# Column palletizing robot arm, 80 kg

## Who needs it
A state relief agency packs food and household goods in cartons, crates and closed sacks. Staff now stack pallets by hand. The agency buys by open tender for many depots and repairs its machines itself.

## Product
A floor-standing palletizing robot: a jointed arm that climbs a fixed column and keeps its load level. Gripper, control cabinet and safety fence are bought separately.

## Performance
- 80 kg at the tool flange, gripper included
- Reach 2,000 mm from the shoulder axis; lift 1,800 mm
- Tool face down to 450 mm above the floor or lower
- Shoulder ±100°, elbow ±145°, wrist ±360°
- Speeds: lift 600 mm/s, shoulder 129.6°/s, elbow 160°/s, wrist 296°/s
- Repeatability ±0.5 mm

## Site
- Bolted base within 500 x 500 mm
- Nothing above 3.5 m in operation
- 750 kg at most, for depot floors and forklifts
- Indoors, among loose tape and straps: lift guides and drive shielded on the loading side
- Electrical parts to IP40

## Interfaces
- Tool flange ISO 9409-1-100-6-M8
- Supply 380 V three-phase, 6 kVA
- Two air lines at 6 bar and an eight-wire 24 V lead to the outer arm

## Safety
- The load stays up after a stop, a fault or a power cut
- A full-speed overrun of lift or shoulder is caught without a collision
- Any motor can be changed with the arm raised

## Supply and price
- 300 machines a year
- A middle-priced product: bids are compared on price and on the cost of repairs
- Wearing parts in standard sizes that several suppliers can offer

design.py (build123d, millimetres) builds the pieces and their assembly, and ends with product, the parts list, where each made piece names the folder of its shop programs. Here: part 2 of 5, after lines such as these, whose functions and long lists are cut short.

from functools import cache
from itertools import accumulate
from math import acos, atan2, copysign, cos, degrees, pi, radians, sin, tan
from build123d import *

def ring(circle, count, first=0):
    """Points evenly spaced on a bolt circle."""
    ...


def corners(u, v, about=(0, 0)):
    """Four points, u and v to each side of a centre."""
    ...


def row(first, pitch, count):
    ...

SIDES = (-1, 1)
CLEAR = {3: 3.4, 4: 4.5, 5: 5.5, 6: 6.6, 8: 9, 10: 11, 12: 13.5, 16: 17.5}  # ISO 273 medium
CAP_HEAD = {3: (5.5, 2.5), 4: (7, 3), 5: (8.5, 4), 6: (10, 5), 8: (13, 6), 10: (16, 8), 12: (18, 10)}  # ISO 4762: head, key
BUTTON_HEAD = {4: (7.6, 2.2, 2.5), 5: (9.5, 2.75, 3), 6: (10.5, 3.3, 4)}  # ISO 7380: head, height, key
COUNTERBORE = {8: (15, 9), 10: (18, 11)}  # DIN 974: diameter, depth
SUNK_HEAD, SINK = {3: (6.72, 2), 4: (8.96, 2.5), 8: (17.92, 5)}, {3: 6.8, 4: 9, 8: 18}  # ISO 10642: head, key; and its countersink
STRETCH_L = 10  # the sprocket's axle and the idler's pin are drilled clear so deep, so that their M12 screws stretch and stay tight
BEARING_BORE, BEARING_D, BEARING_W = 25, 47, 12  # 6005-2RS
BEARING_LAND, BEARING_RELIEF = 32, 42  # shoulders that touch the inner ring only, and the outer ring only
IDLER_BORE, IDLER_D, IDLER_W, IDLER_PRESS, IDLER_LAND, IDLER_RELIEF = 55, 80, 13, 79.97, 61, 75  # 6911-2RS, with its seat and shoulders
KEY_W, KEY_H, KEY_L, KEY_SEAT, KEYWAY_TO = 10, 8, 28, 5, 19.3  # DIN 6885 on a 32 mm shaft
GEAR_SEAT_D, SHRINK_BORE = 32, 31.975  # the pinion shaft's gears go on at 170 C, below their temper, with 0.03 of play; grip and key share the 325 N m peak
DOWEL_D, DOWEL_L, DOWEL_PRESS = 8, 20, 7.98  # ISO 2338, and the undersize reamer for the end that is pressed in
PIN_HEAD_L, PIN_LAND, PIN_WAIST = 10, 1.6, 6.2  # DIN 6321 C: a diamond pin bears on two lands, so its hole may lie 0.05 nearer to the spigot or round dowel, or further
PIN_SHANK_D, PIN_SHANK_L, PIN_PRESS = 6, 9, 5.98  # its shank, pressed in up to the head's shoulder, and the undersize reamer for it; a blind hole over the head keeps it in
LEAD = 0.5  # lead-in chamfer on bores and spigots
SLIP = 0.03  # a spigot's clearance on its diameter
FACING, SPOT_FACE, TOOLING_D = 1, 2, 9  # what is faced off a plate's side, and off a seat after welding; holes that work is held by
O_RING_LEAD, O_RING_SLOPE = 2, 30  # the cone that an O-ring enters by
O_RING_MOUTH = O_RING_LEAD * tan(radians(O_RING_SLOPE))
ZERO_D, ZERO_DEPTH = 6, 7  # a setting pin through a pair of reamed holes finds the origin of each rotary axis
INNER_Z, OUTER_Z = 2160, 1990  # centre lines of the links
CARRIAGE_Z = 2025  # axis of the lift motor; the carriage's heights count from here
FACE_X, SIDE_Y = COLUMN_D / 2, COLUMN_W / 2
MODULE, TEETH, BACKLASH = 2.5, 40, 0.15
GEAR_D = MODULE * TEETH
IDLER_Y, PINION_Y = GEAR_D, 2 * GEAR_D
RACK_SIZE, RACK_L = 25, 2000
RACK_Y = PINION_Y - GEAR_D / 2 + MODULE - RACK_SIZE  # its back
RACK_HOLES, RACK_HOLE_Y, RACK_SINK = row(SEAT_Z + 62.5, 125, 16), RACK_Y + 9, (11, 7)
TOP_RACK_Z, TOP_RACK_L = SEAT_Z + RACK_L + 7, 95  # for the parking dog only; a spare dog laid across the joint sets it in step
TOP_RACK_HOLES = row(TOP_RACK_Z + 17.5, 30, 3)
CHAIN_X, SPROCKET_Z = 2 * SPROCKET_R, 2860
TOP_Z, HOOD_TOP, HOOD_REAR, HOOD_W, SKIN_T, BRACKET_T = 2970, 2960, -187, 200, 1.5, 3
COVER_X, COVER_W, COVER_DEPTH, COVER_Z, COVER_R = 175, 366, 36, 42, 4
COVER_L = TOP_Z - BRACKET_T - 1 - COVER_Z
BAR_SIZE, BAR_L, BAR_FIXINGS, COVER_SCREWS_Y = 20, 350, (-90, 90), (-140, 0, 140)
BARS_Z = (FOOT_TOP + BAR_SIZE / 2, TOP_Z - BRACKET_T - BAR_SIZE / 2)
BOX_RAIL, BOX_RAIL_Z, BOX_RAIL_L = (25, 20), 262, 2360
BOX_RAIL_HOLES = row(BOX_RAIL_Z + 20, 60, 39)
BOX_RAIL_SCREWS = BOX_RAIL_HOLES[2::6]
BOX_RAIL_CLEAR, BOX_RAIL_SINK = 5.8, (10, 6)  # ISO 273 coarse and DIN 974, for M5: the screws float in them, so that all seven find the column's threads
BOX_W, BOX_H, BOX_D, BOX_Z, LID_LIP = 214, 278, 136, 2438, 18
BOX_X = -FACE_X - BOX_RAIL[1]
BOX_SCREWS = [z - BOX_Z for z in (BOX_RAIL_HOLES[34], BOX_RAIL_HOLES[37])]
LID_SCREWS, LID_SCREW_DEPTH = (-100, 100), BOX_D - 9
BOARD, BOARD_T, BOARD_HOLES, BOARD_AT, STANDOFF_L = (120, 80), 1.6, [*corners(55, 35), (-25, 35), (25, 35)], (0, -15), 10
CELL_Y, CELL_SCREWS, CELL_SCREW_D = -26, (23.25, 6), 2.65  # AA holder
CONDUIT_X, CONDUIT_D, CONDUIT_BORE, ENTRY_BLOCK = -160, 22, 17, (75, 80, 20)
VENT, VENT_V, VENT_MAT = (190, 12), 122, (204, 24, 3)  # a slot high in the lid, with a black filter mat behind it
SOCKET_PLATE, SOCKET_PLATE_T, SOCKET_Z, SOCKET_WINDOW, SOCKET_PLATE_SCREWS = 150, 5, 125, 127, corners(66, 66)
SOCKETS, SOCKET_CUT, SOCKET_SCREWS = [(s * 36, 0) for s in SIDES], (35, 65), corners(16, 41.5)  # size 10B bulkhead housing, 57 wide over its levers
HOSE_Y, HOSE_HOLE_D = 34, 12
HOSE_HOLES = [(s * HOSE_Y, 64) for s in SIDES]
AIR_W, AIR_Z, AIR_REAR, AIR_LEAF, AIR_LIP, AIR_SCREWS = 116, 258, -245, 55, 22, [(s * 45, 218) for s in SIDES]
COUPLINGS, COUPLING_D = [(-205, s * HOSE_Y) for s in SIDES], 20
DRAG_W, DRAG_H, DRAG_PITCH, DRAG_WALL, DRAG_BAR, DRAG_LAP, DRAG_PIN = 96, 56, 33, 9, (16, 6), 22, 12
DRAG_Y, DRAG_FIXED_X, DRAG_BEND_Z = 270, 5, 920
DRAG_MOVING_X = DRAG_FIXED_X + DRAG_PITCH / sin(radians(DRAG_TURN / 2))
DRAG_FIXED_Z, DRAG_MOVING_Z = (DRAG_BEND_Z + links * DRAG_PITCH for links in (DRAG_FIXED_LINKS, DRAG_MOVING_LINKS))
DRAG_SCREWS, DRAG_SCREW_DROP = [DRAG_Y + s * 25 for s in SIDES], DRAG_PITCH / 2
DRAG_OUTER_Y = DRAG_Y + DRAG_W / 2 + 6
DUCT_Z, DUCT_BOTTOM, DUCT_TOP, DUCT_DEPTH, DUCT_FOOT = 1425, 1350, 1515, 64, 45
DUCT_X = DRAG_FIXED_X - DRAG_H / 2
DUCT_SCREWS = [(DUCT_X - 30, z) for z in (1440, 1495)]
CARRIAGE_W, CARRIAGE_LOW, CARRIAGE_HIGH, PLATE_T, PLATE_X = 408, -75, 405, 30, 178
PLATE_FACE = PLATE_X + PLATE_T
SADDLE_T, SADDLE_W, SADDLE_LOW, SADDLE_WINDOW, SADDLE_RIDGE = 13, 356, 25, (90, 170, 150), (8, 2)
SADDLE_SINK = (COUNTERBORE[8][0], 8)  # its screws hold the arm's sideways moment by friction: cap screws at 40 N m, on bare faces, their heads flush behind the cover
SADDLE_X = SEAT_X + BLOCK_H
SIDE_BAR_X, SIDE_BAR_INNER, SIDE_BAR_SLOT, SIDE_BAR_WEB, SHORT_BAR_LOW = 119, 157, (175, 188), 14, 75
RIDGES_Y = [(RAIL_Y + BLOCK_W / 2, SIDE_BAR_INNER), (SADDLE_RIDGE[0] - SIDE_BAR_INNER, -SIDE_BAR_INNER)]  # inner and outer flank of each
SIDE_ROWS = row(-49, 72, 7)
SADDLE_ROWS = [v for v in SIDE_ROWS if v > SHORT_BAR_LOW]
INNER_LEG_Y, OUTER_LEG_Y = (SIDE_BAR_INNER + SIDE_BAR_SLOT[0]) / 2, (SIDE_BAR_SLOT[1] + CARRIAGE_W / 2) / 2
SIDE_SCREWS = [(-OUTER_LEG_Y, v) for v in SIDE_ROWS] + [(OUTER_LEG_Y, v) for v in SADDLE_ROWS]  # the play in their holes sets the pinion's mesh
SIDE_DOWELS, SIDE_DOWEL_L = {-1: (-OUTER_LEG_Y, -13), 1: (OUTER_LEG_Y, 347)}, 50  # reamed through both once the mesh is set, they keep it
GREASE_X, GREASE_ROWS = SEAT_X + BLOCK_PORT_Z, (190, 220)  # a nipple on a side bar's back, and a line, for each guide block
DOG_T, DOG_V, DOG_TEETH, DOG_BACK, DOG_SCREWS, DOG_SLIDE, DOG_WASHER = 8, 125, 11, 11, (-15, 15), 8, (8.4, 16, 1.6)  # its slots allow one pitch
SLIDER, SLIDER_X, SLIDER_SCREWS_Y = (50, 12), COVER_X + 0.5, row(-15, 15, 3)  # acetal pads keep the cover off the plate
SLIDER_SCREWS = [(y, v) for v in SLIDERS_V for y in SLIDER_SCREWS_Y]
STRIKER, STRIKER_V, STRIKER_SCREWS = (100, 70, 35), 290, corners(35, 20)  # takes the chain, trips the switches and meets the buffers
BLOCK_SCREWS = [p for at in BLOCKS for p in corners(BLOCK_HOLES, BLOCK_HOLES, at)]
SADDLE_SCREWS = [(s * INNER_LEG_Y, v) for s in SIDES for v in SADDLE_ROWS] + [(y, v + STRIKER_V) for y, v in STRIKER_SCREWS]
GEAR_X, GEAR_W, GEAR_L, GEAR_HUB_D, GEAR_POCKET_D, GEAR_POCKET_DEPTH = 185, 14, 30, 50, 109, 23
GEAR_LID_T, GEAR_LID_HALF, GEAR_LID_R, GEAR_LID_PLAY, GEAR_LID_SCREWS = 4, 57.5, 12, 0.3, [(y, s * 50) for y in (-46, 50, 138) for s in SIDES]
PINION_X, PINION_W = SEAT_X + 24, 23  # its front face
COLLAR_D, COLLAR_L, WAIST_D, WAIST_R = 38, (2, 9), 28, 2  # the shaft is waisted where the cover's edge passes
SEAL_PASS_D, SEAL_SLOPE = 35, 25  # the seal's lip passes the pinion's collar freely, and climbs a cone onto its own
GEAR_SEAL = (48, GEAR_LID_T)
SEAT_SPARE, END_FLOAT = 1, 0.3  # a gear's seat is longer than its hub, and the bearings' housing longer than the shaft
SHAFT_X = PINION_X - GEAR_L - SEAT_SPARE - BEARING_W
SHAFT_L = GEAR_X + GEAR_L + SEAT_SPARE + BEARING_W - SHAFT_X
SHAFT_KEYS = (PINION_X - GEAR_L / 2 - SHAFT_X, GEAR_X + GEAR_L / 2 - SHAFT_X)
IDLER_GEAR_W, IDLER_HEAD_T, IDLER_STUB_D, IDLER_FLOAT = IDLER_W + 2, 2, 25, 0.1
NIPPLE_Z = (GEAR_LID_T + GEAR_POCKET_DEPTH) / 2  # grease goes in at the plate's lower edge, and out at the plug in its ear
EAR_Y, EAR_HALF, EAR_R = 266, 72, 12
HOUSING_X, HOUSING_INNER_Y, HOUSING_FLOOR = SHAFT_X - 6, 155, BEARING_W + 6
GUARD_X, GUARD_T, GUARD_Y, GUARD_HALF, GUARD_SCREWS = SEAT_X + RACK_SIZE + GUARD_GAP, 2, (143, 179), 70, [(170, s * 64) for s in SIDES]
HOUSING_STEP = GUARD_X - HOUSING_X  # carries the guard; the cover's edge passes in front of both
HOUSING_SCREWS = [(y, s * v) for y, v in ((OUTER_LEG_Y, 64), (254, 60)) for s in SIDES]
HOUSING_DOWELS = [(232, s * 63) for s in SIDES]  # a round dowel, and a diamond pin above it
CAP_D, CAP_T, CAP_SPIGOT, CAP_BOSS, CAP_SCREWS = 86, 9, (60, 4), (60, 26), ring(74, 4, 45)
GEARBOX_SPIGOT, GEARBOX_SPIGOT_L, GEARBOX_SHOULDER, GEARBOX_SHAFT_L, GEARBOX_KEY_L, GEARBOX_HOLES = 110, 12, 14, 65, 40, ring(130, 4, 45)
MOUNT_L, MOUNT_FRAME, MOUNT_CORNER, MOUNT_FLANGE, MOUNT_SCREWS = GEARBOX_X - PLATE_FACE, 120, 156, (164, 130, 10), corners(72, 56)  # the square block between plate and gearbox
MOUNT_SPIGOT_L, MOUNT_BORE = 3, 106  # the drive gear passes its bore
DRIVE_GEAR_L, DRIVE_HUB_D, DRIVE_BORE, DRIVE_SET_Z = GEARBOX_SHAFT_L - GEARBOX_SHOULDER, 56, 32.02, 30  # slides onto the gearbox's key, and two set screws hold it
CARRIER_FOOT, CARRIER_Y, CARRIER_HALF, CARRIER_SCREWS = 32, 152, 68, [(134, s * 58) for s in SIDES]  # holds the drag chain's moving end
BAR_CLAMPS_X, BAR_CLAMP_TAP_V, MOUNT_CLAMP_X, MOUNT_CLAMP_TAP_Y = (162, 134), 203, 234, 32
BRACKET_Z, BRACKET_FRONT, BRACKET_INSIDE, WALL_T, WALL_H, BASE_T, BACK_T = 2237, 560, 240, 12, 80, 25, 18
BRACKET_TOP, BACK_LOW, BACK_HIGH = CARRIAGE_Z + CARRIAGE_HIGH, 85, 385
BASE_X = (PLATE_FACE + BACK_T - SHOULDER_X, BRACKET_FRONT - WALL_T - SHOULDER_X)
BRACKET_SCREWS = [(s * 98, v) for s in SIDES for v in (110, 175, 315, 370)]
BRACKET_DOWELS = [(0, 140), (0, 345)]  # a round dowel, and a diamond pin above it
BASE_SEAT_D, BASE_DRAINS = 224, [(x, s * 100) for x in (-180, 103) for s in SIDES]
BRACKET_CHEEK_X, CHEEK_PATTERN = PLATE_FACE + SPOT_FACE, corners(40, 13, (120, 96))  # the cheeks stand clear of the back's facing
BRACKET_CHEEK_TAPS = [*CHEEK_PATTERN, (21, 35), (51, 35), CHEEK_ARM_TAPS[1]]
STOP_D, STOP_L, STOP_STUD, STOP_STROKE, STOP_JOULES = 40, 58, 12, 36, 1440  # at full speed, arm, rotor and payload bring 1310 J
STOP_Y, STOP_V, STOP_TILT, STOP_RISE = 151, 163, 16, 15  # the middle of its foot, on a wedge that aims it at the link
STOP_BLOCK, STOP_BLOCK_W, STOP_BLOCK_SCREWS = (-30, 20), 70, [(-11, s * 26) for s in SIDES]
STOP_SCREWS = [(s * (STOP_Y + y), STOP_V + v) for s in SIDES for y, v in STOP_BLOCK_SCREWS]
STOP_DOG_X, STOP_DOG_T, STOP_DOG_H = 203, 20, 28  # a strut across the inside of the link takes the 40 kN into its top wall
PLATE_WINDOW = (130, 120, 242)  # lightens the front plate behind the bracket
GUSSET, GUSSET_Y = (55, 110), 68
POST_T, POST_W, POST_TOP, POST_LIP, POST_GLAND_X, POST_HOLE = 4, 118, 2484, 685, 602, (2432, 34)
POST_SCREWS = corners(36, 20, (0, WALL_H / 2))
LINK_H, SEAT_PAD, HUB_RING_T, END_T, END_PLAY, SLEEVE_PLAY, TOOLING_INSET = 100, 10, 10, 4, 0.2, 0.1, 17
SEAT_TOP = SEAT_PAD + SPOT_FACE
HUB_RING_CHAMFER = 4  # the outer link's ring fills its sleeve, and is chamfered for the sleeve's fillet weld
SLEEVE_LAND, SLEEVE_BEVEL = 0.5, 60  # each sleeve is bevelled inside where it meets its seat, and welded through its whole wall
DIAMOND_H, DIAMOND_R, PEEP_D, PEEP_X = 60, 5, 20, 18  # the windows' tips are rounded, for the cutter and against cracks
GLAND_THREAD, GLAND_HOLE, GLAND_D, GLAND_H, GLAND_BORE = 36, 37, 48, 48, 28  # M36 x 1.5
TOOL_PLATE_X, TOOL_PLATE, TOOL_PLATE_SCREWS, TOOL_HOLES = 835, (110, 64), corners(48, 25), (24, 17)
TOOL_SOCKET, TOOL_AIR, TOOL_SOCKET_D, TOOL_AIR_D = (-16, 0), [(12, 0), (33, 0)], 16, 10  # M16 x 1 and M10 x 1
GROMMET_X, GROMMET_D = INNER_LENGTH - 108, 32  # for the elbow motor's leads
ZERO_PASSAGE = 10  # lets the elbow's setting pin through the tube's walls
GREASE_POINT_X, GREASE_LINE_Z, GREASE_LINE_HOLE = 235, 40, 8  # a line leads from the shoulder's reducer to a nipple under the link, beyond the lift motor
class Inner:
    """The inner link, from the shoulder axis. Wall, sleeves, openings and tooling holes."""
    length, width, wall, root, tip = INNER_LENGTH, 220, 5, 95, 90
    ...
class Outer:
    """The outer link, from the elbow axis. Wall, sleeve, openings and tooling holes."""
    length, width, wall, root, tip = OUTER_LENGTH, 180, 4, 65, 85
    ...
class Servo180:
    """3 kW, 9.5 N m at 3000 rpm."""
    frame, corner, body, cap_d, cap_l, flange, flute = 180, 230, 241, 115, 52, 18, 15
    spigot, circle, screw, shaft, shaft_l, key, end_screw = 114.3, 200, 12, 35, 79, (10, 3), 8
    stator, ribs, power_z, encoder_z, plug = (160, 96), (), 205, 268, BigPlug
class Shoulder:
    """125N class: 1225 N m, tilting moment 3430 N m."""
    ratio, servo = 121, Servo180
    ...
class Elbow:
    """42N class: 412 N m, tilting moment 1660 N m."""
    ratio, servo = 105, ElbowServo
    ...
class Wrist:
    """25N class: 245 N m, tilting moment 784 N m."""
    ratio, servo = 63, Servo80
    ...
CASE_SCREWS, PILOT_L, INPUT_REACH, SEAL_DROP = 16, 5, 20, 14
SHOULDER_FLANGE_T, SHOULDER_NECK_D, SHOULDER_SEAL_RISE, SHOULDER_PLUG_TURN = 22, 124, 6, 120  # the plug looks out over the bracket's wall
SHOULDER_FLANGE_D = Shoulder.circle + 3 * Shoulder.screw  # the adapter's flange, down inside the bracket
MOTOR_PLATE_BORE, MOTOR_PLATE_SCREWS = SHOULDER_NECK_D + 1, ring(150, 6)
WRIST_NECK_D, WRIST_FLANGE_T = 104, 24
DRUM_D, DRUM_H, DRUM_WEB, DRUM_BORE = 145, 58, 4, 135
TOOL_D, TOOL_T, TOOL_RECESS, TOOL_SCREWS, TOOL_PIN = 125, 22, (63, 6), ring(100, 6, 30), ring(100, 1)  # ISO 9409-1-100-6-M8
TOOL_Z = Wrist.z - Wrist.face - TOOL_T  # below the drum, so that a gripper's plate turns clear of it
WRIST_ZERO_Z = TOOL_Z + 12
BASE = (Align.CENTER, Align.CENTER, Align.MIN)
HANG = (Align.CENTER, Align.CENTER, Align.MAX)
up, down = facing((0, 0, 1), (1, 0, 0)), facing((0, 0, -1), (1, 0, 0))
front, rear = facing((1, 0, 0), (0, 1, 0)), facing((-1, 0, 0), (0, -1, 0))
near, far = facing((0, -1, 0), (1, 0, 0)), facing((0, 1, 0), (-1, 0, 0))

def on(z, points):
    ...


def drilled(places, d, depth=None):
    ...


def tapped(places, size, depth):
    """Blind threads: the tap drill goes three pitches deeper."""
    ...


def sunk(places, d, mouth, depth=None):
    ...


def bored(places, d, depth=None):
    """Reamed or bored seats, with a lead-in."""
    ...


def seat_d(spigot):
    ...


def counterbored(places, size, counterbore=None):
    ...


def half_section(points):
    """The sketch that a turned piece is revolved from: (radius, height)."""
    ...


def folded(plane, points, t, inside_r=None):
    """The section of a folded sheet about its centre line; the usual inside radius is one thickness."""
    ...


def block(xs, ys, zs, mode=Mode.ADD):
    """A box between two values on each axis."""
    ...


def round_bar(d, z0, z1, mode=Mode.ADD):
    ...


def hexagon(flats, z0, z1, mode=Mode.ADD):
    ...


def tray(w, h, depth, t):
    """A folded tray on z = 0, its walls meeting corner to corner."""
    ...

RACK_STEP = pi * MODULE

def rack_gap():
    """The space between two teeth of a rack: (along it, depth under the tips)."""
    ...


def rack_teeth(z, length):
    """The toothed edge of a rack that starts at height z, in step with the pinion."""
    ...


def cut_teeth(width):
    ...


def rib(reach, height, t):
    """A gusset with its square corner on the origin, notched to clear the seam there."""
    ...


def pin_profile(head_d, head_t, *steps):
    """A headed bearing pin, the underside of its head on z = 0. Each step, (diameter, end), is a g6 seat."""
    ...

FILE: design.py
def make_front_cover():
    """Lifts out upward, through the side bars' slots, once the head cap is off. Origin in the middle of its face's lower edge."""
    t, y = SKIN_T, (COVER_W - SKIN_T) / 2
    with BuildPart() as part:
        extrude(folded(Plane.XY, [(-COVER_DEPTH, -y), (-t / 2, -y), (-t / 2, y), (-COVER_DEPTH, y)], t, COVER_R), COVER_L, dir=(0, 0, 1))
        drilled([front(0, y, z - COVER_Z) for y in COVER_SCREWS_Y for z in BARS_Z], CLEAR[5], t)
    return part.part


def make_cover_bar():
    with BuildPart() as part:
        Box(BAR_SIZE, BAR_L, BAR_SIZE)
        drilled([(0, y) for y in BAR_FIXINGS], CLEAR[6])
        drilled([front(0, y) for y in COVER_SCREWS_Y], 5)  # M5
    return part.part


# ================================================================ the column's back and side
BOX_RAIL_TAPS = [z for z in BOX_RAIL_HOLES if z not in BOX_RAIL_SCREWS]


def make_box_rail():
    """The junction box is screwed to two of its holes. Lies along x from its lower end."""
    w, h = BOX_RAIL
    with BuildPart() as part:
        block((0, BOX_RAIL_L), (-w / 2, w / 2), (0, h))
        with Locations(*((z - BOX_RAIL_Z, 0, h) for z in BOX_RAIL_SCREWS)):
            CounterBoreHole(BOX_RAIL_CLEAR / 2, BOX_RAIL_SINK[0] / 2, BOX_RAIL_SINK[1])
        drilled([(z - BOX_RAIL_Z, 0) for z in BOX_RAIL_TAPS], 6)  # M6
    return part.part


STANDOFFS = [(BOARD_AT[0] + x, BOARD_AT[1] + y) for x, y in BOARD_HOLES]


def make_junction_box():
    """Its floor on z = 0, y up."""
    with BuildPart() as part:
        tray(BOX_W, BOX_H, BOX_D, SKIN_T)
        drilled([(0, v) for v in BOX_SCREWS], CLEAR[6])
        drilled(STANDOFFS, 4.2)
        drilled([far(0, BOX_H / 2, BOX_X - CONDUIT_X)], CONDUIT_D + 0.5, SKIN_T)
        drilled([front(0, v, LID_SCREW_DEPTH) for v in LID_SCREWS], 2.7)
    return part.part


LID_GROWTH = 2 * SKIN_T + 0.8
LID_TOP = BOX_D + 2 * SKIN_T


def make_box_lid():
    with BuildPart() as part:
        tray(BOX_W + LID_GROWTH, BOX_H + LID_GROWTH, LID_LIP + SKIN_T, SKIN_T)
        drilled([front(0, v, LID_TOP - LID_SCREW_DEPTH) for v in LID_SCREWS], 4)
        with BuildSketch():
            with Locations((0, VENT_V)):
                RectangleRounded(*VENT, 2)
        extrude(amount=SKIN_T, mode=Mode.SUBTRACT)
    return part.part


def make_entry_block():
    """Stands on the box. The conduit is screwed through it, and the nut inside clamps the box's wall against it."""
    with BuildPart() as part:
        Box(*ENTRY_BLOCK, align=BASE)
        Hole(CONDUIT_D / 2)  # M22 x 1.5
    return part.part


def make_column_board():
    """Overtravel relays, in series with the lift drive's brake output, and the encoders' back-up cell."""
    with BuildPart() as part:
        with BuildSketch():
            Rectangle(*BOARD)
        extrude(amount=BOARD_T)
        drilled(BOARD_HOLES, 3.2)
        drilled(corners(*CELL_SCREWS, (0, CELL_Y))[1::2], CELL_SCREW_D)
    return part.part


SOCKET_TAPS = [(x + u, y + v) for x, y in SOCKETS for u, v in SOCKET_SCREWS]


def make_socket_plate():
    with BuildPart() as part:
        with BuildSketch():
            RectangleRounded(SOCKET_PLATE, SOCKET_PLATE, 5)
            with Locations(*SOCKETS):
                RectangleRounded(*SOCKET_CUT, 3, mode=Mode.SUBTRACT)
        extrude(amount=SOCKET_PLATE_T)
        drilled(SOCKET_PLATE_SCREWS, CLEAR[5])
        drilled(SOCKET_TAPS, 4)  # M4
        drilled(HOSE_HOLES, HOSE_HOLE_D)
    return part.part


def make_air_bracket():
    """Origin on the column's back, level with the shelf."""
    t, reach = BRACKET_T, AIR_REAR + FACE_X
    with BuildPart() as part:
        extrude(folded(Plane.XZ, [(-t / 2, -AIR_LEAF), (-t / 2, -t / 2), (reach + t / 2, -t / 2), (reach + t / 2, -AIR_LIP)], t), AIR_W / 2, both=True)
        drilled([rear(0, y, z - AIR_Z) for y, z in AIR_SCREWS], CLEAR[5], t)
        drilled([(x + FACE_X, y) for x, y in COUPLINGS], COUPLING_D + 0.5, t)
    return part.part


def make_chain_duct():
    """Holds the drag chain's fixed end. Origin on the column's side, in the face that the chain lies on."""
    t, reach, height = BRACKET_T, DRAG_OUTER_Y - SIDE_Y, DUCT_TOP - DUCT_Z
    with BuildPart() as part:
        extrude(folded(Plane.XY, [(-DUCT_FOOT, t / 2), (-t / 2, t / 2), (-t / 2, reach - t / 2), (DUCT_DEPTH, reach - t / 2)], t), height - 3 * t, dir=(0, 0, 1))
        extrude(folded(Plane.XZ.offset(-3 * t), [(-t / 2, DUCT_BOTTOM - DUCT_Z), (-t / 2, height - t / 2), (DUCT_DEPTH, height - t / 2)], t), reach - 6 * t, dir=(0, 1, 0))
        drilled([far(x - DUCT_X, 0, z - DUCT_Z) for x, z in DUCT_SCREWS], CLEAR[5], t)
        drilled([rear(0, y - SIDE_Y, DRAG_FIXED_Z - DRAG_SCREW_DROP - DUCT_Z) for y in DRAG_SCREWS], CLEAR[5], t)
    return part.part


# ================================================================ carriage: x of a piece is the robot's y, y is up, z is forward
def make_saddle_plate():
    """Its back is faced. Each side bar lies against a ridge, and so do the master rail's blocks; the other two float into line before they are tightened."""
    w, h, v = SADDLE_WINDOW
    with BuildPart() as part:
        with BuildSketch():
            with Locations((0, (SADDLE_LOW + CARRIAGE_HIGH) / 2)):
                RectangleRounded(SADDLE_W, CARRIAGE_HIGH - SADDLE_LOW, 6)
            with Locations((0, v)):
                RectangleRounded(w, h, 20, mode=Mode.SUBTRACT)
        extrude(amount=SADDLE_T)
        for span in RIDGES_Y:
            block(span, (SADDLE_LOW, CARRIAGE_HIGH), (0, -SADDLE_RIDGE[1]))
        counterbored(on(SADDLE_T, BLOCK_SCREWS + SADDLE_SCREWS), 8, SADDLE_SINK)
    return part.part


def side_bar(side, low):
    """Reaches round the cover's edge, which runs in its slot. Its back is on z = 0."""
    inner, outer, rows = SADDLE_X - SIDE_BAR_X, PLATE_X - SIDE_BAR_X, [v for v in SIDE_ROWS if v > low]
    slot_in, slot_out = SIDE_BAR_SLOT
    with BuildPart() as part:
        block((side * SIDE_BAR_INNER, side * CARRIAGE_W / 2), (low, CARRIAGE_HIGH), (0, outer))
        block((side * SIDE_BAR_INNER, side * slot_out), (low, CARRIAGE_HIGH), (inner, outer), Mode.SUBTRACT)
        block((side * slot_in, side * slot_out), (low, CARRIAGE_HIGH), (SIDE_BAR_WEB, outer), Mode.SUBTRACT)
        tapped([(side * INNER_LEG_Y, v, inner) for v in SADDLE_ROWS], 8, 16)
        tapped([(side * OUTER_LEG_Y, v, outer) for v in rows], 8, 18)
        bored(on(outer, [SIDE_DOWELS[side]]), DOWEL_PRESS, SIDE_DOWEL_L - PLATE_T + 3)
        nipples, passage = [down(side * INNER_LEG_Y, v) for v in GREASE_ROWS], GREASE_X - SIDE_BAR_X
        tapped(nipples, 6, 8)
        drilled(nipples, 5, passage + 3)
        tapped([(rear if side > 0 else front)(side * SIDE_BAR_INNER, v, passage) for v in GREASE_ROWS], 6, FITTING_L + 1)
        if side > 0:
            tapped([down(INNER_LEG_Y, DOG_V + v) for v in DOG_SCREWS], 8, 13)
            tapped([front(CARRIAGE_W / 2, BAR_CLAMP_TAP_V, x - SIDE_BAR_X) for x in BAR_CLAMPS_X], 6, 10)
    return part.part


def make_long_side_bar():
    return side_bar(-1, CARRIAGE_LOW)


def make_short_side_bar():
    return side_bar(1, SHORT_BAR_LOW)


DOG_L, DOG_TIP = DOG_TEETH * RACK_STEP, INNER_LEG_Y - PINION_Y + GEAR_D / 2 + MODULE


def make_parking_dog():
    """Its origin lies between its screws; its teeth, a piece of rack, point to +x."""
    gap = rack_gap()
    teeth = [(DOG_TIP - depth, y + u) for y in row(-DOG_L / 2, RACK_STEP, DOG_TEETH + 1) for u, depth in gap][2:-2]
    with BuildPart() as part:
        with BuildSketch():
            Polygon((-DOG_BACK, teeth[0][1]), *teeth, (-DOG_BACK, teeth[-1][1]), align=None)
            with Locations(*((0, v) for v in DOG_SCREWS)):
                SlotCenterToCenter(DOG_SLIDE, CLEAR[8], rotation=90, mode=Mode.SUBTRACT)
        extrude(amount=DOG_T)
    return part.part


def make_top_rack():
    """Takes the parking dog above the end of the drive's rack, and lies as that does. Its screws' heads stand on it, within the rack's height."""
    with BuildPart() as part:
        with BuildSketch():
            Polygon((0, 0), (0, -RACK_SIZE), *rack_teeth(TOP_RACK_Z, TOP_RACK_L), (TOP_RACK_L, -RACK_SIZE), (TOP_RACK_L, 0), align=None)
        extrude(amount=RACK_SIZE - RACK_SINK[1])
        drilled([(z - TOP_RACK_Z, RACK_Y - RACK_HOLE_Y) for z in TOP_RACK_HOLES], CLEAR[6])
    return part.part


def make_striker():
    """The face that lies on the saddle plate is z = 0."""
    with BuildPart() as part:
        Box(*STRIKER, align=HANG)
        tapped(STRIKER_SCREWS, 8, 16)
        drilled([far(0, 0, CHAIN_X - SADDLE_X)], CLEAR[12])  # for the chain anchor
    return part.part


GEAR_CENTRES = [(y, 0) for y in (0, IDLER_Y, PINION_Y)]
IDLER_BOSS_Z = GEAR_X + IDLER_W - PLATE_X
SLIDER_NOTCH = SLIDER_X + SLIDER[1] - PLATE_X


def gear_lid_outline(play=0):
    half = GEAR_LID_HALF - play
    with BuildSketch() as sketch:
        with Locations((PINION_Y, 0)):
            Rectangle(PINION_Y + half, 2 * half, align=(Align.MAX, Align.CENTER))
            fillet(sketch.vertices().group_by(Axis.X)[0], GEAR_LID_R - play)
            Circle(half)
    return sketch.sketch

def make_front_plate():
    """Faced on both sides."""
    w, h, v = PLATE_WINDOW
    with BuildPart() as part:
        with BuildSketch() as sketch:
            half = CARRIAGE_W / 2
            Polygon((-half, CARRIAGE_LOW), (EAR_Y, CARRIAGE_LOW), (EAR_Y, EAR_HALF), (half, EAR_HALF), (half, CARRIAGE_HIGH), (-half, CARRIAGE_HIGH), align=None)
            fillet(sketch.vertices().group_by(Axis.X)[-1], EAR_R)
            with Locations((0, v)):
                RectangleRounded(w, h, 20, mode=Mode.SUBTRACT)
        extrude(amount=PLATE_T)
        extrude(gear_lid_outline(), GEAR_LID_T, mode=Mode.SUBTRACT)
        with BuildSketch():  # the gears' pocket
            with Locations(*GEAR_CENTRES[1:]):
                Circle(GEAR_POCKET_D / 2)
        extrude(amount=GEAR_POCKET_DEPTH, mode=Mode.SUBTRACT)
        with Locations((IDLER_Y, 0, IDLER_BOSS_Z)):
            Cylinder(IDLER_LAND / 2, GEAR_POCKET_DEPTH - IDLER_BOSS_Z, align=BASE)
        with BuildSketch():  # notches for the cover's sliders
            with Locations((0, CARRIAGE_LOW), (0, CARRIAGE_HIGH)):
                SlotCenterToCenter(SLIDER[0], 2 * SLIDER[1])
        extrude(amount=SLIDER_NOTCH, mode=Mode.SUBTRACT)
        for at, d in zip(GEAR_CENTRES, (GEARBOX_SPIGOT, IDLER_STUB_D, CAP_SPIGOT[0])):
            bored([(*at, PLATE_T)], seat_d(d))
        bored(on(PLATE_T, [BRACKET_DOWELS[0], HOUSING_DOWELS[0], *SIDE_DOWELS.values()]), DOWEL_PRESS)
        bored([(*BRACKET_DOWELS[1], PLATE_T)], PIN_PRESS)
        bored([down(*HOUSING_DOWELS[1])], PIN_PRESS)
        drilled([*SIDE_SCREWS, *HOUSING_SCREWS], CLEAR[8])
        drilled(SLIDER_SCREWS, CLEAR[4])
        drilled(BRACKET_SCREWS, 12)  # M12
        sunk([down(y, v) for y, v in STOP_SCREWS], CLEAR[8], SINK[8])
        tapped(on(PLATE_T, MOUNT_SCREWS), 8, 18)
        tapped(on(PLATE_T, CARRIER_SCREWS), 6, 12)
        tapped([down(y, v, GEAR_LID_T) for y, v in GEAR_LID_SCREWS], 4, 8)
        drilled([(PINION_Y + x, y) for x, y in CAP_SCREWS], 6)  # M6
        drilled([near(IDLER_Y, CARRIAGE_LOW, NIPPLE_Z)], 6, -CARRIAGE_LOW - GEAR_D / 2)  # M6, for the grease nipple
        drilled([front(EAR_Y, 0, NIPPLE_Z)], 10, EAR_Y - PINION_Y - GEAR_D / 2)  # M10 x 1, for the plug
    return part.part


STOP_FOOT = Pos(0, 0, STOP_RISE) * Rot(0, STOP_TILT, 0)


def make_stop_block():
    """Lies on the front plate, z = 0, with its thin end outward."""
    with BuildPart() as part:
        block(STOP_BLOCK, (-STOP_BLOCK_W / 2, STOP_BLOCK_W / 2), (0, 2 * STOP_RISE))
        split(bisect_by=Plane(STOP_FOOT), keep=Keep.BOTTOM)
        drilled([STOP_FOOT], STOP_STUD)  # M12
        drilled(STOP_BLOCK_SCREWS, 8)  # M8
    return part.part


MOUNT_RECESS = GEARBOX_SPIGOT_L + 0.5


def make_gearbox_mount():
    """Holds the gearbox off, so that its shaft ends in the gears' pocket. The face that is bedded on the front plate, on liquid gasket, is z = 0."""
    flange_w, flange_h, flange_t = MOUNT_FLANGE
    with BuildPart() as part:
        with BuildSketch():
            RectangleRounded(flange_w, flange_h, 6)
        extrude(amount=flange_t)
        with BuildSketch():
            Rectangle(MOUNT_FRAME, MOUNT_FRAME)
            Circle(MOUNT_CORNER / 2, mode=Mode.INTERSECT)
        extrude(amount=MOUNT_L)
        round_bar(GEARBOX_SPIGOT - SLIP, -MOUNT_SPIGOT_L, 0)
        chamfer(part.faces().sort_by(Axis.Z)[0].edges(), LEAD)
        Hole(MOUNT_BORE / 2)
        bored([(0, 0, MOUNT_L)], seat_d(GEARBOX_SPIGOT), MOUNT_RECESS)
        counterbored([down(y, v) for y, v in GEARBOX_HOLES], 8)
        drilled(MOUNT_SCREWS, CLEAR[8])
        tapped([near(s * MOUNT_CLAMP_TAP_Y, -MOUNT_FRAME / 2, MOUNT_CLAMP_X - PLATE_FACE) for s in SIDES], 6, 10)
    return part.part


def make_gear_lid():
    """Bedded on liquid gasket, flush in the front plate's back, which is z = 0."""
    with BuildPart() as part:
        extrude(gear_lid_outline(GEAR_LID_PLAY), GEAR_LID_T)
        bored([down(PINION_Y)], GEAR_SEAL[0])
        sunk([down(y, v) for y, v in GEAR_LID_SCREWS], CLEAR[4], SINK[4])
    return part.part


def make_cover_slider():
    with BuildPart() as part:
        Box(SLIDER[0], SLIDER[1], SLIDER[1], align=BASE)
        drilled([(y, 0) for y in SLIDER_SCREWS_Y], 4)  # M4
    return part.part


HOUSING_H, MESH_X = PLATE_X - HOUSING_X, PINION_X - PINION_W / 2


def make_pinion_housing():
    """Holds the pinion shaft's rear bearing, and shrouds the pinion up to the rack. Its back is on z = 0."""
    with BuildPart() as part:
        with BuildSketch() as sketch:
            with Locations(((HOUSING_INNER_Y + EAR_Y) / 2, 0)):
                RectangleRounded(EAR_Y - HOUSING_INNER_Y, 2 * EAR_HALF, EAR_R)
        extrude(amount=HOUSING_H)
        with BuildSketch(Plane.XY.offset(HOUSING_FLOOR)):
            with Locations((PINION_Y, 0)):
                Circle(GEAR_POCKET_D / 2)
        extrude(amount=HOUSING_H, mode=Mode.SUBTRACT)
        block((HOUSING_INNER_Y, SIDE_BAR_SLOT[1]), (-EAR_HALF, EAR_HALF), (HOUSING_STEP, HOUSING_H), Mode.SUBTRACT)
        drilled([(PINION_Y, 0, HOUSING_FLOOR)], BEARING_D, BEARING_W)
        with Locations((PINION_Y, 0, HOUSING_FLOOR)):
            Cone(BEARING_D / 2, BEARING_D / 2 + LEAD, LEAD, align=HANG, mode=Mode.SUBTRACT)
        drilled([(PINION_Y, 0, HOUSING_FLOOR)], BEARING_RELIEF, BEARING_W + 2)
        tapped(on(HOUSING_H, HOUSING_SCREWS), 8, 18)
        bored(on(HOUSING_H, HOUSING_DOWELS), DOWEL_D, DOWEL_L / 2)
        drilled(on(HOUSING_H, HOUSING_DOWELS), DOWEL_D - 0.2, DOWEL_L / 2 + 2)
        tapped(on(HOUSING_STEP, GUARD_SCREWS), 3, 8)
        drilled([front(EAR_Y, 0, MESH_X - HOUSING_X)], 6, EAR_Y - PINION_Y - GEAR_D / 2)  # M6: a nipple greases the pinion, and the pinion the rack
    return part.part


def make_pinion_guard():
    """Covers the pinion's face and the mesh, inside the front cover."""
    with BuildPart() as part:
        with BuildSketch():
            with Locations((sum(GUARD_Y) / 2, 0)):
                RectangleRounded(GUARD_Y[1] - GUARD_Y[0], 2 * GUARD_HALF, 5)
        extrude(amount=GUARD_T)
        sunk(on(GUARD_T, GUARD_SCREWS), CLEAR[3], SINK[3])
    return part.part


CAP_SEAT, CAP_ROOM_R = SHAFT_X + SHAFT_L + END_FLOAT - PLATE_FACE, GEAR_HUB_D / 2 + 1
CAP_MOUTH = CAP_SEAT - END_FLOAT - BEARING_W
BEARING_CAP = [(0, CAP_SEAT + 2), (BEARING_RELIEF / 2, CAP_SEAT + 2), (BEARING_RELIEF / 2, CAP_SEAT), (BEARING_D / 2, CAP_SEAT), (BEARING_D / 2, CAP_MOUTH, LEAD),
               (CAP_ROOM_R, CAP_MOUTH), (CAP_ROOM_R, -CAP_SPIGOT[1], LEAD),
               ((CAP_SPIGOT[0] - SLIP) / 2, -CAP_SPIGOT[1], LEAD), ((CAP_SPIGOT[0] - SLIP) / 2, 0), (CAP_D / 2, 0, LEAD), (CAP_D / 2, CAP_T, LEAD),
               (CAP_BOSS[0] / 2, CAP_T), (CAP_BOSS[0] / 2, CAP_BOSS[1], 1), (0, CAP_BOSS[1])]


def make_bearing_cap():
    with BuildPart() as part:
        revolve(half_section(BEARING_CAP))
        drilled(CAP_SCREWS, CLEAR[6])
    return part.part


JOURNAL_R, GEAR_SEAT_R, COLLAR_R = BEARING_BORE / 2 + 0.005, GEAR_SEAT_D / 2, COLLAR_D / 2  # the journals are k5
COLLARS = (PINION_X - SHAFT_X, GEAR_X - SHAFT_X)
WAIST = (COLLARS[0] + COLLAR_L[0], COLLARS[1] - COLLAR_L[1])
SEAL_PASS_R = SEAL_PASS_D / 2
SEAL_TRACK = (WAIST[1] + (COLLAR_R - SEAL_PASS_R) / tan(radians(SEAL_SLOPE)), COLLARS[1])
PINION_SHAFT = [(0, 0), (JOURNAL_R, 0, 1), (JOURNAL_R, BEARING_W), (GEAR_SEAT_R, BEARING_W, LEAD), (GEAR_SEAT_R, COLLARS[0]), (SEAL_PASS_R, COLLARS[0], 0.2),
                (SEAL_PASS_R, WAIST[1]), (COLLAR_R, SEAL_TRACK[0]), (COLLAR_R, COLLARS[1], LEAD),
                (GEAR_SEAT_R, COLLARS[1]), (GEAR_SEAT_R, SHAFT_L - BEARING_W, LEAD), (JOURNAL_R, SHAFT_L - BEARING_W), (JOURNAL_R, SHAFT_L, 1), (0, SHAFT_L)]


def make_pinion_shaft():
    with BuildPart() as part:
        revolve(half_section(PINION_SHAFT))
        with BuildSketch(Plane.XZ):
            with Locations((WAIST_D / 2, WAIST[0])):
                RectangleRounded(COLLAR_R, WAIST[1] - WAIST[0], WAIST_R, align=(Align.MIN, Align.MIN))
        revolve(mode=Mode.SUBTRACT)
        with BuildSketch(Plane.YZ.offset(GEAR_SEAT_R - KEY_SEAT)):
            with Locations(*((0, z) for z in SHAFT_KEYS)):
                SlotOverall(KEY_L, KEY_W, rotation=90)
        extrude(amount=KEY_H, mode=Mode.SUBTRACT)
    return part.part


TIP_R, SHRINK_R = GEAR_D / 2 + MODULE, SHRINK_BORE / 2


def keyed_gear(bore_r, width, hub_d, length):
    return [(bore_r, 0, LEAD), (TIP_R, 0, LEAD), (TIP_R, width, LEAD), (hub_d / 2, width), (hub_d / 2, length, LEAD), (bore_r, length, LEAD)]


PINION, TRANSFER_GEAR = (keyed_gear(SHRINK_R, w, GEAR_HUB_D, GEAR_L) for w in (PINION_W, GEAR_W))
DRIVE_GEAR = keyed_gear(DRIVE_BORE / 2, GEAR_W, DRIVE_HUB_D, DRIVE_GEAR_L)
IDLER_GEAR = [(IDLER_PRESS / 2, 0, LEAD), (TIP_R, 0, LEAD), (TIP_R, IDLER_GEAR_W, LEAD), (IDLER_RELIEF / 2, IDLER_GEAR_W), (IDLER_RELIEF / 2, IDLER_W), (IDLER_PRESS / 2, IDLER_W)]
IDLER_PIN_L = PLATE_FACE - GEAR_X + IDLER_FLOAT - 0.5
IDLER_PIN = pin_profile(IDLER_LAND, IDLER_HEAD_T, (IDLER_BORE, IDLER_W + IDLER_FLOAT), (IDLER_STUB_D, IDLER_PIN_L))  # 80 N m on its screw clamp its shoulder to the plate


def keyway(length):
    block((0, KEYWAY_TO), (-KEY_W / 2, KEY_W / 2), (0, length), Mode.SUBTRACT)


def make_pinion():
    with BuildPart() as part:
        revolve(half_section(PINION))
        cut_teeth(PINION_W)
        keyway(GEAR_L)
    return part.part


def make_transfer_gear():
    with BuildPart() as part:
        revolve(half_section(TRANSFER_GEAR))
        cut_teeth(GEAR_W)
        keyway(GEAR_L)
    return part.part


def set_screws(on_key, on_shaft):
    """Two places round the drive gear's hub, at these radii."""
    return [front(on_key, 0, DRIVE_SET_Z), far(0, on_shaft, DRIVE_SET_Z)]


def make_drive_gear():
    with BuildPart() as part:
        revolve(half_section(DRIVE_GEAR))
        cut_teeth(GEAR_W)
        keyway(DRIVE_GEAR_L)
        drilled(set_screws(DRIVE_HUB_D / 2, DRIVE_HUB_D / 2), 8, DRIVE_HUB_D / 2 - GEAR_SEAT_R + 1)  # M8
    return part.part


def make_idler_gear():
    with BuildPart() as part:
        revolve(half_section(IDLER_GEAR))
        cut_teeth(IDLER_GEAR_W)
    return part.part


def make_idler_pin():
    with BuildPart() as part:
        revolve(half_section(IDLER_PIN))
        Hole(12 / 2)  # M12
        drilled([(0, 0, IDLER_PIN_L)], CLEAR[12], STRETCH_L)
    return part.part


CARRIER_REACH = DRAG_MOVING_X + DRAG_H / 2 - PLATE_FACE
CARRIER_SCREW_V = DRAG_MOVING_Z - DRAG_SCREW_DROP - CARRIAGE_Z


def make_chain_carrier():
    """Holds the drag chain's moving end in front of the bearing cap."""
    t, z = BRACKET_T, CARRIER_REACH + BRACKET_T / 2
    with BuildPart() as part:
        extrude(folded(Plane.XZ, [(CARRIER_Y - CARRIER_FOOT, t / 2), (CARRIER_Y, t / 2), (CARRIER_Y, z), (DRAG_OUTER_Y - t / 2, z), (DRAG_OUTER_Y - t / 2, z - DRAG_H)], t), CARRIER_HALF, both=True)
        block((DRAG_Y - DRAG_W / 2, DRAG_Y + DRAG_W / 2 - t), (CARRIER_SCREW_V - 10, 0), (CARRIER_REACH, CARRIER_REACH + t))
        drilled(CARRIER_SCREWS, CLEAR[6])
        drilled([(y, CARRIER_SCREW_V) for y in DRAG_SCREWS], CLEAR[5])
    return part.part


# ================================================================ shoulder bracket weldment and cable post
def make_bracket_back():
    """Its back, z = 0, is faced after welding."""
    with BuildPart() as part:
        block((-BRACKET_INSIDE / 2, BRACKET_INSIDE / 2), (BACK_LOW, BACK_HIGH), (0, BACK_T))
        drilled(BRACKET_SCREWS, CLEAR[12])
        bored([down(*BRACKET_DOWELS[0])], DOWEL_D)
        bored([down(*BRACKET_DOWELS[1])], DOWEL_D, PIN_HEAD_L + 2)
    return part.part


def make_bracket_base():
    """Origin on the shoulder axis."""
    with BuildPart() as part:
        block(BASE_X, (-BRACKET_INSIDE / 2, BRACKET_INSIDE / 2), (0, BASE_T))
        drilled([(0, 0, BASE_T)], BASE_SEAT_D, SPOT_FACE)
        bored([(0, 0, BASE_T - SPOT_FACE)], seat_d(Shoulder.spigot))
        drilled(BASE_DRAINS, TOOLING_D)
        drilled(case_holes(Shoulder), Shoulder.screw)  # M10
        bored(on(BASE_T, [Shoulder.zero]), ZERO_D)
    return part.part


def make_bracket_cheek():
    reach = BRACKET_FRONT - BRACKET_CHEEK_X
    with BuildPart() as part:
        with BuildSketch():
            Polygon((0, 0), (reach, 0), (reach, WALL_H), (0, BRACKET_TOP - BRACKET_Z), align=None)
        extrude(amount=WALL_T)
        drilled(BRACKET_CHEEK_TAPS, 5)  # M5, for cable clamps and the user's valves
    return part.part


def make_bracket_wall():
    with BuildPart() as part:
        block((-BRACKET_INSIDE / 2, BRACKET_INSIDE / 2), (0, WALL_H), (0, WALL_T))
        drilled(POST_SCREWS, 6)  # M6
    return part.part


def make_bracket_gusset():
    return rib(*GUSSET, WALL_T)


def make_cable_post():
    """Origin on the bracket's front, at its lower edge."""
    t, height, reach = POST_T, POST_TOP - BRACKET_Z, POST_LIP - BRACKET_FRONT
    with BuildPart() as part:
        extrude(folded(Plane.XZ, [(t / 2, 0), (t / 2, height - t / 2), (reach - POST_W / 2, height - t / 2)], t), POST_W / 2, both=True)
        with Locations((reach - POST_W / 2, 0, height)):
            Cylinder(POST_W / 2, t, arc_size=180, rotation=(0, 0, -90), align=(Align.CENTER, Align.MIN, Align.MAX))
        drilled([front(0, y, z) for y, z in POST_SCREWS], CLEAR[6], t)
        drilled([front(0, 0, POST_HOLE[0] - BRACKET_Z)], POST_HOLE[1], t)
        drilled([(POST_GLAND_X - BRACKET_FRONT, 0, height)], GLAND_HOLE, t)
    return part.part


# ================================================================ joints
def case_holes(joint):
    return ring(joint.circle, CASE_SCREWS, 180 / CASE_SCREWS)


def hub_holes(joint):
    return ring(joint.hub_circle, joint.hub_count)


def hub_dowel(joint):
    return ring(joint.hub_circle, 1, 180 / joint.hub_count)


def motor_holes(servo):
    return ring(servo.circle, 4, 45)


def seal_top(joint):
    """Height of the shaft seal's mouth above the adapter's foot."""
    return min(joint.motor_z - SEAL_DROP, joint.adapter_top + SHOULDER_SEAL_RISE) - joint.adapter_z


def adapter_inside(joint):
    """From the shaft seal's seat, through the grease room, to the recess for the reducer's spigot."""
    top, (seal_d, seal_w), through = seal_top(joint), joint.seal, joint.sleeve / 2 + 3
    recess, roof = joint.z + joint.above + 0.5 - joint.adapter_z, top - seal_w - 4
    return [(seal_d / 2, top, 1), (seal_d / 2, top - seal_w), (through, top - seal_w), (through, roof), (joint.cavity / 2, roof),
            (joint.cavity / 2, recess), (joint.spigot / 2, recess), (joint.spigot / 2, O_RING_LEAD), (joint.spigot / 2 + O_RING_MOUTH, 0)]


def motor_recess(joint, top):
    """Centres the motor, true to the reducer's recess."""
    return [(joint.servo.spigot / 2, top, LEAD), (joint.servo.spigot / 2, seal_top(joint))]


def plug_place(joint, body_d):
    """The seat of the plug that lets air and old grease out; in a link it looks at the peep hole."""
    link = {Elbow: Inner, Wrist: Outer}.get(joint)
    turn = degrees(atan2(PEEP_X, link.width / 2)) if link else SHOULDER_PLUG_TURN
    return Rot(0, 0, turn) * near(0, -body_d / 2, joint.plug_z - joint.adapter_z)


SHOULDER_ADAPTER_H, ELBOW_ADAPTER_H, WRIST_ADAPTER_H = (j.adapter_top - j.adapter_z for j in (Shoulder, Elbow, Wrist))
SHOULDER_NECK_TOP = Shoulder.motor_z - Shoulder.adapter_z - 0.2
SHOULDER_ADAPTER = [(SHOULDER_FLANGE_D / 2, 0, LEAD), (SHOULDER_FLANGE_D / 2, SHOULDER_FLANGE_T, LEAD), (Shoulder.adapter_d / 2, SHOULDER_FLANGE_T), (Shoulder.adapter_d / 2, SHOULDER_ADAPTER_H, LEAD),
                    (SHOULDER_NECK_D / 2, SHOULDER_ADAPTER_H), (SHOULDER_NECK_D / 2, SHOULDER_NECK_TOP, LEAD), *motor_recess(Shoulder, SHOULDER_NECK_TOP), *adapter_inside(Shoulder)]
ELBOW_ADAPTER = [(Elbow.adapter_d / 2, 0, LEAD), (Elbow.adapter_d / 2, ELBOW_ADAPTER_H, LEAD), *motor_recess(Elbow, ELBOW_ADAPTER_H), *adapter_inside(Elbow)]
WRIST_ADAPTER = [(Wrist.adapter_d / 2, 0, LEAD), (Wrist.adapter_d / 2, WRIST_FLANGE_T, LEAD), (WRIST_NECK_D / 2, WRIST_FLANGE_T), (WRIST_NECK_D / 2, WRIST_ADAPTER_H, LEAD),
                 *motor_recess(Wrist, WRIST_ADAPTER_H), *adapter_inside(Wrist)]
PLUG_SEATS = {Shoulder: Shoulder.adapter_d, Elbow: Elbow.adapter_d, Wrist: WRIST_NECK_D}


def grease_port(joint):
    drilled([plug_place(joint, PLUG_SEATS[joint])], 10, (PLUG_SEATS[joint] - joint.cavity) / 2 + 2)  # M10 x 1


def make_shoulder_adapter():
    with BuildPart() as part:
        revolve(half_section(SHOULDER_ADAPTER))
        drilled(case_holes(Shoulder), CLEAR[Shoulder.screw])
        tapped(on(SHOULDER_ADAPTER_H, MOTOR_PLATE_SCREWS), 10, 24)
        grease_port(Shoulder)
    return part.part


MOTOR_PLATE_T = Shoulder.motor_z - Shoulder.adapter_top


def make_motor_plate():
    with BuildPart() as part:
        with BuildSketch():
            Rectangle(Servo180.frame, Servo180.frame)
            Circle(Servo180.corner / 2, mode=Mode.INTERSECT)
        extrude(amount=MOTOR_PLATE_T)
        bored([down(), up(0, 0, MOTOR_PLATE_T)], MOTOR_PLATE_BORE)
        counterbored(on(MOTOR_PLATE_T, MOTOR_PLATE_SCREWS), 10)
        tapped(on(MOTOR_PLATE_T, motor_holes(Servo180)), Servo180.screw, 26)
    return part.part


def link_adapter(joint, profile):
    """Sits on a link's tip seat; the reducer's screws come up through the seat into it."""
    with BuildPart() as part:
        revolve(half_section(profile))
        tapped([down(x, y) for x, y in case_holes(joint)], joint.screw, 2.5 * joint.screw + 1)
        tapped(on(joint.adapter_top - joint.adapter_z, motor_holes(joint.servo)), joint.servo.screw, 2.5 * joint.servo.screw + 1)
        grease_port(joint)
    return part.part


def make_elbow_adapter():
    return link_adapter(Elbow, ELBOW_ADAPTER)


def make_wrist_adapter():
    return link_adapter(Wrist, WRIST_ADAPTER)


DRUM_WEB_Z = DRUM_H - Wrist.flange
DRUM = [(DRUM_BORE / 2, 0, LEAD), (DRUM_D / 2, 0, 1), (DRUM_D / 2, DRUM_H - 0.3, LEAD), (Wrist.d / 2 + 0.2, DRUM_H - 0.3, LEAD), (Wrist.d / 2 + 0.2, DRUM_WEB_Z),
        (Wrist.spigot / 2 + 0.5, DRUM_WEB_Z), (Wrist.spigot / 2 + 0.5, DRUM_WEB_Z - DRUM_WEB), (DRUM_BORE / 2, DRUM_WEB_Z - DRUM_WEB)]
TOOL_FLANGE = [(TOOL_RECESS[0] / 2, 0, LEAD), (TOOL_D / 2, 0, 1), (TOOL_D / 2, TOOL_T, 1), (Wrist.pilot / 2, TOOL_T, LEAD), (Wrist.pilot / 2, TOOL_RECESS[1], LEAD), (TOOL_RECESS[0] / 2, TOOL_RECESS[1])]
TOOL_COUNTERBORE = (COUNTERBORE[Wrist.hub_screw][0], COUNTERBORE[Wrist.hub_screw][1] + TOOL_RECESS[1])


def make_wrist_drum():
    with BuildPart() as part:
        revolve(half_section(DRUM))
        drilled(case_holes(Wrist), CLEAR[Wrist.screw])
        drilled([rear(-DRUM_D / 2, 0, WRIST_ZERO_Z - Wrist.z + DRUM_H)], ZERO_D, ZERO_DEPTH)
    return part.part


def make_tool_flange():
    """The tool's face is z = 0."""
    with BuildPart() as part:
        revolve(half_section(TOOL_FLANGE))
        counterbored([down(x, y) for x, y in hub_holes(Wrist)], Wrist.hub_screw, TOOL_COUNTERBORE)
        bored(on(TOOL_T, hub_dowel(Wrist)), PIN_PRESS, PIN_SHANK_L + 1)
        drilled(on(TOOL_T, hub_dowel(Wrist)), PIN_SHANK_D - 0.2, PIN_SHANK_L + 3)
        bored([down(x, y) for x, y in TOOL_PIN], DOWEL_D)
        drilled(TOOL_SCREWS, 8)  # M8
        drilled([rear(-TOOL_D / 2, 0, WRIST_ZERO_Z - TOOL_Z)], ZERO_D, ZERO_DEPTH)
    return part.part


# ================================================================ link weldments
def tooling_holes(link, end):
    """In the two free corners of the seat that ends at x = end, and right through the tube: the welded link is screwed down by them."""
    return [(end - copysign(TOOLING_INSET, end), s * (link.seat_w / 2 - TOOLING_INSET)) for s in SIDES]


def link_tube(link):
    """Box section along x, its origin on the axis that carries it."""
    top, reach = LINK_H / 2, link.wall + 2
    with BuildPart() as part:
        with BuildSketch(Plane.YZ.offset(-link.root)):
            RectangleRounded(link.width, LINK_H, 2 * link.wall)
            offset(amount=-link.wall, mode=Mode.SUBTRACT)
        extrude(amount=link.root + link.length + link.tip)
        with BuildSketch(Plane.XZ) as windows:
            with Locations(*((x, 0) for x in link.diamonds)):
                Polygon((link.diamond / 2, 0), (0, DIAMOND_H / 2), (-link.diamond / 2, 0), (0, -DIAMOND_H / 2), align=None)
            fillet(windows.vertices(), DIAMOND_R)
        extrude(amount=link.width, both=True, mode=Mode.SUBTRACT)
        drilled([near(link.length + PEEP_X, -link.width / 2, link.peep_z)], PEEP_D, reach)
        drilled([(0, 0)], link.sleeve + SLEEVE_PLAY)
        drilled([(link.length, 0)], link.tip_opening)
        drilled([(x, 0, top) for x in link.glands], GLAND_HOLE, reach)
        drilled([(x, 0, -top) for x in link.held_at], TOOLING_D, reach)
        drilled([*tooling_holes(link, link.root_seat[0]), *((link.length + x, y) for x, y in tooling_holes(link, link.tip_seat[1]))], TOOLING_D)
        if link is Inner:
            drilled([(GROMMET_X, 0, top)], GROMMET_D, reach)
            drilled([(GREASE_POINT_X, 0, -top)], 10, reach)  # M10 x 1
        else:
            drilled([Elbow.zero], ZERO_PASSAGE)
            for d, places in zip(TOOL_HOLES, ([TOOL_SOCKET], TOOL_AIR)):
                drilled([(TOOL_PLATE_X + x, y, top) for x, y in places], d, reach)
            drilled([(TOOL_PLATE_X + x, y, top) for x, y in TOOL_PLATE_SCREWS], 4, reach)  # M4
    return part.part


def bulkhead(link, height, t):
    """A plate that fits between a tube's side walls."""
    with BuildPart() as part:
        with BuildSketch():
            RectangleRounded(link.width - 2 * (link.wall + END_PLAY), height, link.wall)
        extrude(amount=t)
    return part.part


def link_end(link):
    return bulkhead(link, LINK_H - 2 * (link.wall + END_PLAY), END_T)


def sleeve_section(d, wall, seat_z):
    """As high as the link, and bevelled at the end z = seat_z."""
    r, bore_r, bevel_h = d / 2, d / 2 - wall, (wall - SLEEVE_LAND) * tan(radians(SLEEVE_BEVEL))
    return [(x, abs(seat_z - z)) for x, z in ((r - SLEEVE_LAND, 0), (r, 0), (r, LINK_H), (bore_r, LINK_H), (bore_r, bevel_h))]


ROOT_SLEEVES = {link: sleeve_section(link.sleeve, link.sleeve_wall, LINK_H) for link in (Inner, Outer)}
TIP_SLEEVE = sleeve_section(Inner.tip_sleeve, Inner.tip_sleeve_wall, 0)


def link_sleeve(link):
    """Welded to both walls, and from inside to the root seat, it takes the hub's moment into the box."""
    with BuildPart() as part:
        revolve(half_section(ROOT_SLEEVES[link]))
    return part.part

def seat(link, span, face_d):
    """A pad with a faced seat. The face that lies on the tube is z = 0."""
    with BuildSketch() as outline:
        with Locations((sum(span) / 2, 0)):
            RectangleRounded(span[1] - span[0], link.seat_w, 6)
    extrude(outline.sketch, SEAT_TOP)
    drilled([(0, 0, SEAT_TOP)], face_d, SPOT_FACE)


def root_seat(link, joint):
    """Takes the output of the reducer that carries the link."""
    with BuildPart() as part:
        seat(link, link.root_seat, link.root_face)
        drilled(tooling_holes(link, link.root_seat[0]), TOOLING_D)
        bored([(0, 0, SEAT_PAD)], seat_d(joint.pilot))
        bored(on(SEAT_PAD, hub_dowel(joint)), PIN_PRESS)
        drilled(hub_holes(joint), CLEAR[joint.hub_screw])
        bored(on(SEAT_TOP, [joint.zero]), ZERO_D, ZERO_DEPTH if link is Inner else None)
    return part.part


def tip_seat(link, joint):
    """Takes the case of the next reducer, and on a parallel face at its back the motor's adapter."""
    bore_r = seat_d(joint.spigot) / 2
    with BuildPart() as part:
        seat(link, link.tip_seat, link.tip_face)
        drilled(tooling_holes(link, link.tip_seat[1]), TOOLING_D)
        drilled([down()], link.adapter_face, FACING)
        with Locations((0, 0, SEAT_PAD)):
            CounterSinkHole(bore_r, bore_r + O_RING_MOUTH, counter_sink_angle=2 * O_RING_SLOPE)
        drilled(case_holes(joint), CLEAR[joint.screw])
        if link is Inner:
            bored([(joint.zero[0], -joint.zero[1], SEAT_TOP)], ZERO_D, ZERO_DEPTH)
    return part.part


def hub_ring(link, joint):
    """Spreads the load of the hub's screws over the root seat, inside the sleeve's fillet. The face that lies on the seat is z = 0."""
    with BuildPart() as part:
        round_bar(link.hub_ring, 0, HUB_RING_T)
        if link is Outer:
            chamfer(part.faces().sort_by(Axis.Z)[0].edges(), HUB_RING_CHAMFER)
        Hole(joint.pilot / 2 + 2)
        drilled(hub_holes(joint), CLEAR[joint.hub_screw])
    return part.part


def make_inner_tube():
    return link_tube(Inner)


def make_inner_end():
    return link_end(Inner)


def make_stop_dog():
    """Welded to the link's top and sides through the first pair of windows."""
    return bulkhead(Inner, STOP_DOG_H, STOP_DOG_T)


def make_inner_sleeve():
    with BuildPart() as part:
        add(link_sleeve(Inner))
        drilled([front(Inner.sleeve / 2, 0, GREASE_LINE_Z)], GREASE_LINE_HOLE, 2 * Inner.sleeve_wall)
    return part.part


def make_inner_tip_sleeve():
    """Closes the box round the elbow's adapter, so that the outer link's twist passes the opening. Welded to both walls, and from inside to the tip seat."""
    with BuildPart() as part:
        revolve(half_section(TIP_SLEEVE))
        drilled([Pos(0, 0, Elbow.adapter_z - INNER_Z + LINK_H / 2) * plug_place(Elbow, Inner.tip_sleeve)], PEEP_D, 2 * Inner.tip_sleeve_wall)
    return part.part


def make_inner_root_seat():
    return root_seat(Inner, Shoulder)


def make_inner_hub_ring():
    return hub_ring(Inner, Shoulder)


def make_inner_tip_seat():
    return tip_seat(Inner, Elbow)


def make_outer_tube():
    return link_tube(Outer)


def make_outer_end():
    return link_end(Outer)


def make_outer_sleeve():
    return link_sleeve(Outer)


def make_outer_root_seat():
    return root_seat(Outer, Elbow)


def make_outer_hub_ring():
    return hub_ring(Outer, Elbow)


def make_outer_tip_seat():
    return tip_seat(Outer, Wrist)


def make_tool_plate():
    with BuildPart() as part:
        with BuildSketch():
            RectangleRounded(*TOOL_PLATE, 5)
        extrude(amount=BRACKET_T)
        drilled(TOOL_PLATE_SCREWS, CLEAR[4])
        drilled([TOOL_SOCKET], TOOL_SOCKET_D + 0.5)
        drilled(TOOL_AIR, TOOL_AIR_D + 0.5)
    return part.part


# ================================================================ bought: fasteners and bearings
@cache
def cap_screw(size, length):
    head, key = CAP_HEAD[size]
    with BuildPart() as part:
        revolve(half_section([(0, -length), (size / 2, -length, 0.4), (size / 2, 0), (head / 2, 0), (head / 2, size, size / 12), (0, size)]))
        hexagon(key, 0.45 * size, size, Mode.SUBTRACT)
    return part.part


@cache
def button_screw(size, length):
    head, height, key = BUTTON_HEAD[size]
    with BuildPart() as part:
        with BuildSketch(Plane.XZ):
            with BuildLine():
                rim = Polyline((0.4 * size, height), (0, height), (0, -length), (size / 2, -length), (size / 2, 0), (head / 2, 0), (head / 2, 0.15 * height))
                RadiusArc(rim @ 1, rim @ 0, -size)
            make_face()
        revolve()
        hexagon(key, 0.4 * height, height, Mode.SUBTRACT)
    return part.part


@cache
def sunk_screw(size, length):
    head, key = SUNK_HEAD[size]
    with BuildPart() as part:
        revolve(half_section([(0, -length), (size / 2, -length, 0.4), (size / 2, (size - head) / 2), (head / 2, 0), (0, 0)]))
        hexagon(key, -0.4 * size, 0, Mode.SUBTRACT)
    return part.part


SET_SCREW_L = 10


def make_set_screw():
    with BuildPart() as part:
        revolve(half_section([(0, -SET_SCREW_L), (4, -SET_SCREW_L, 0.6), (4, 0), (0, 0)]))
        hexagon(4, -3.9, 0, Mode.SUBTRACT)
    return part.part


PLUG_L, NIPPLE_L, FITTING_L, FITTING_H = 8, 6, 5, 14
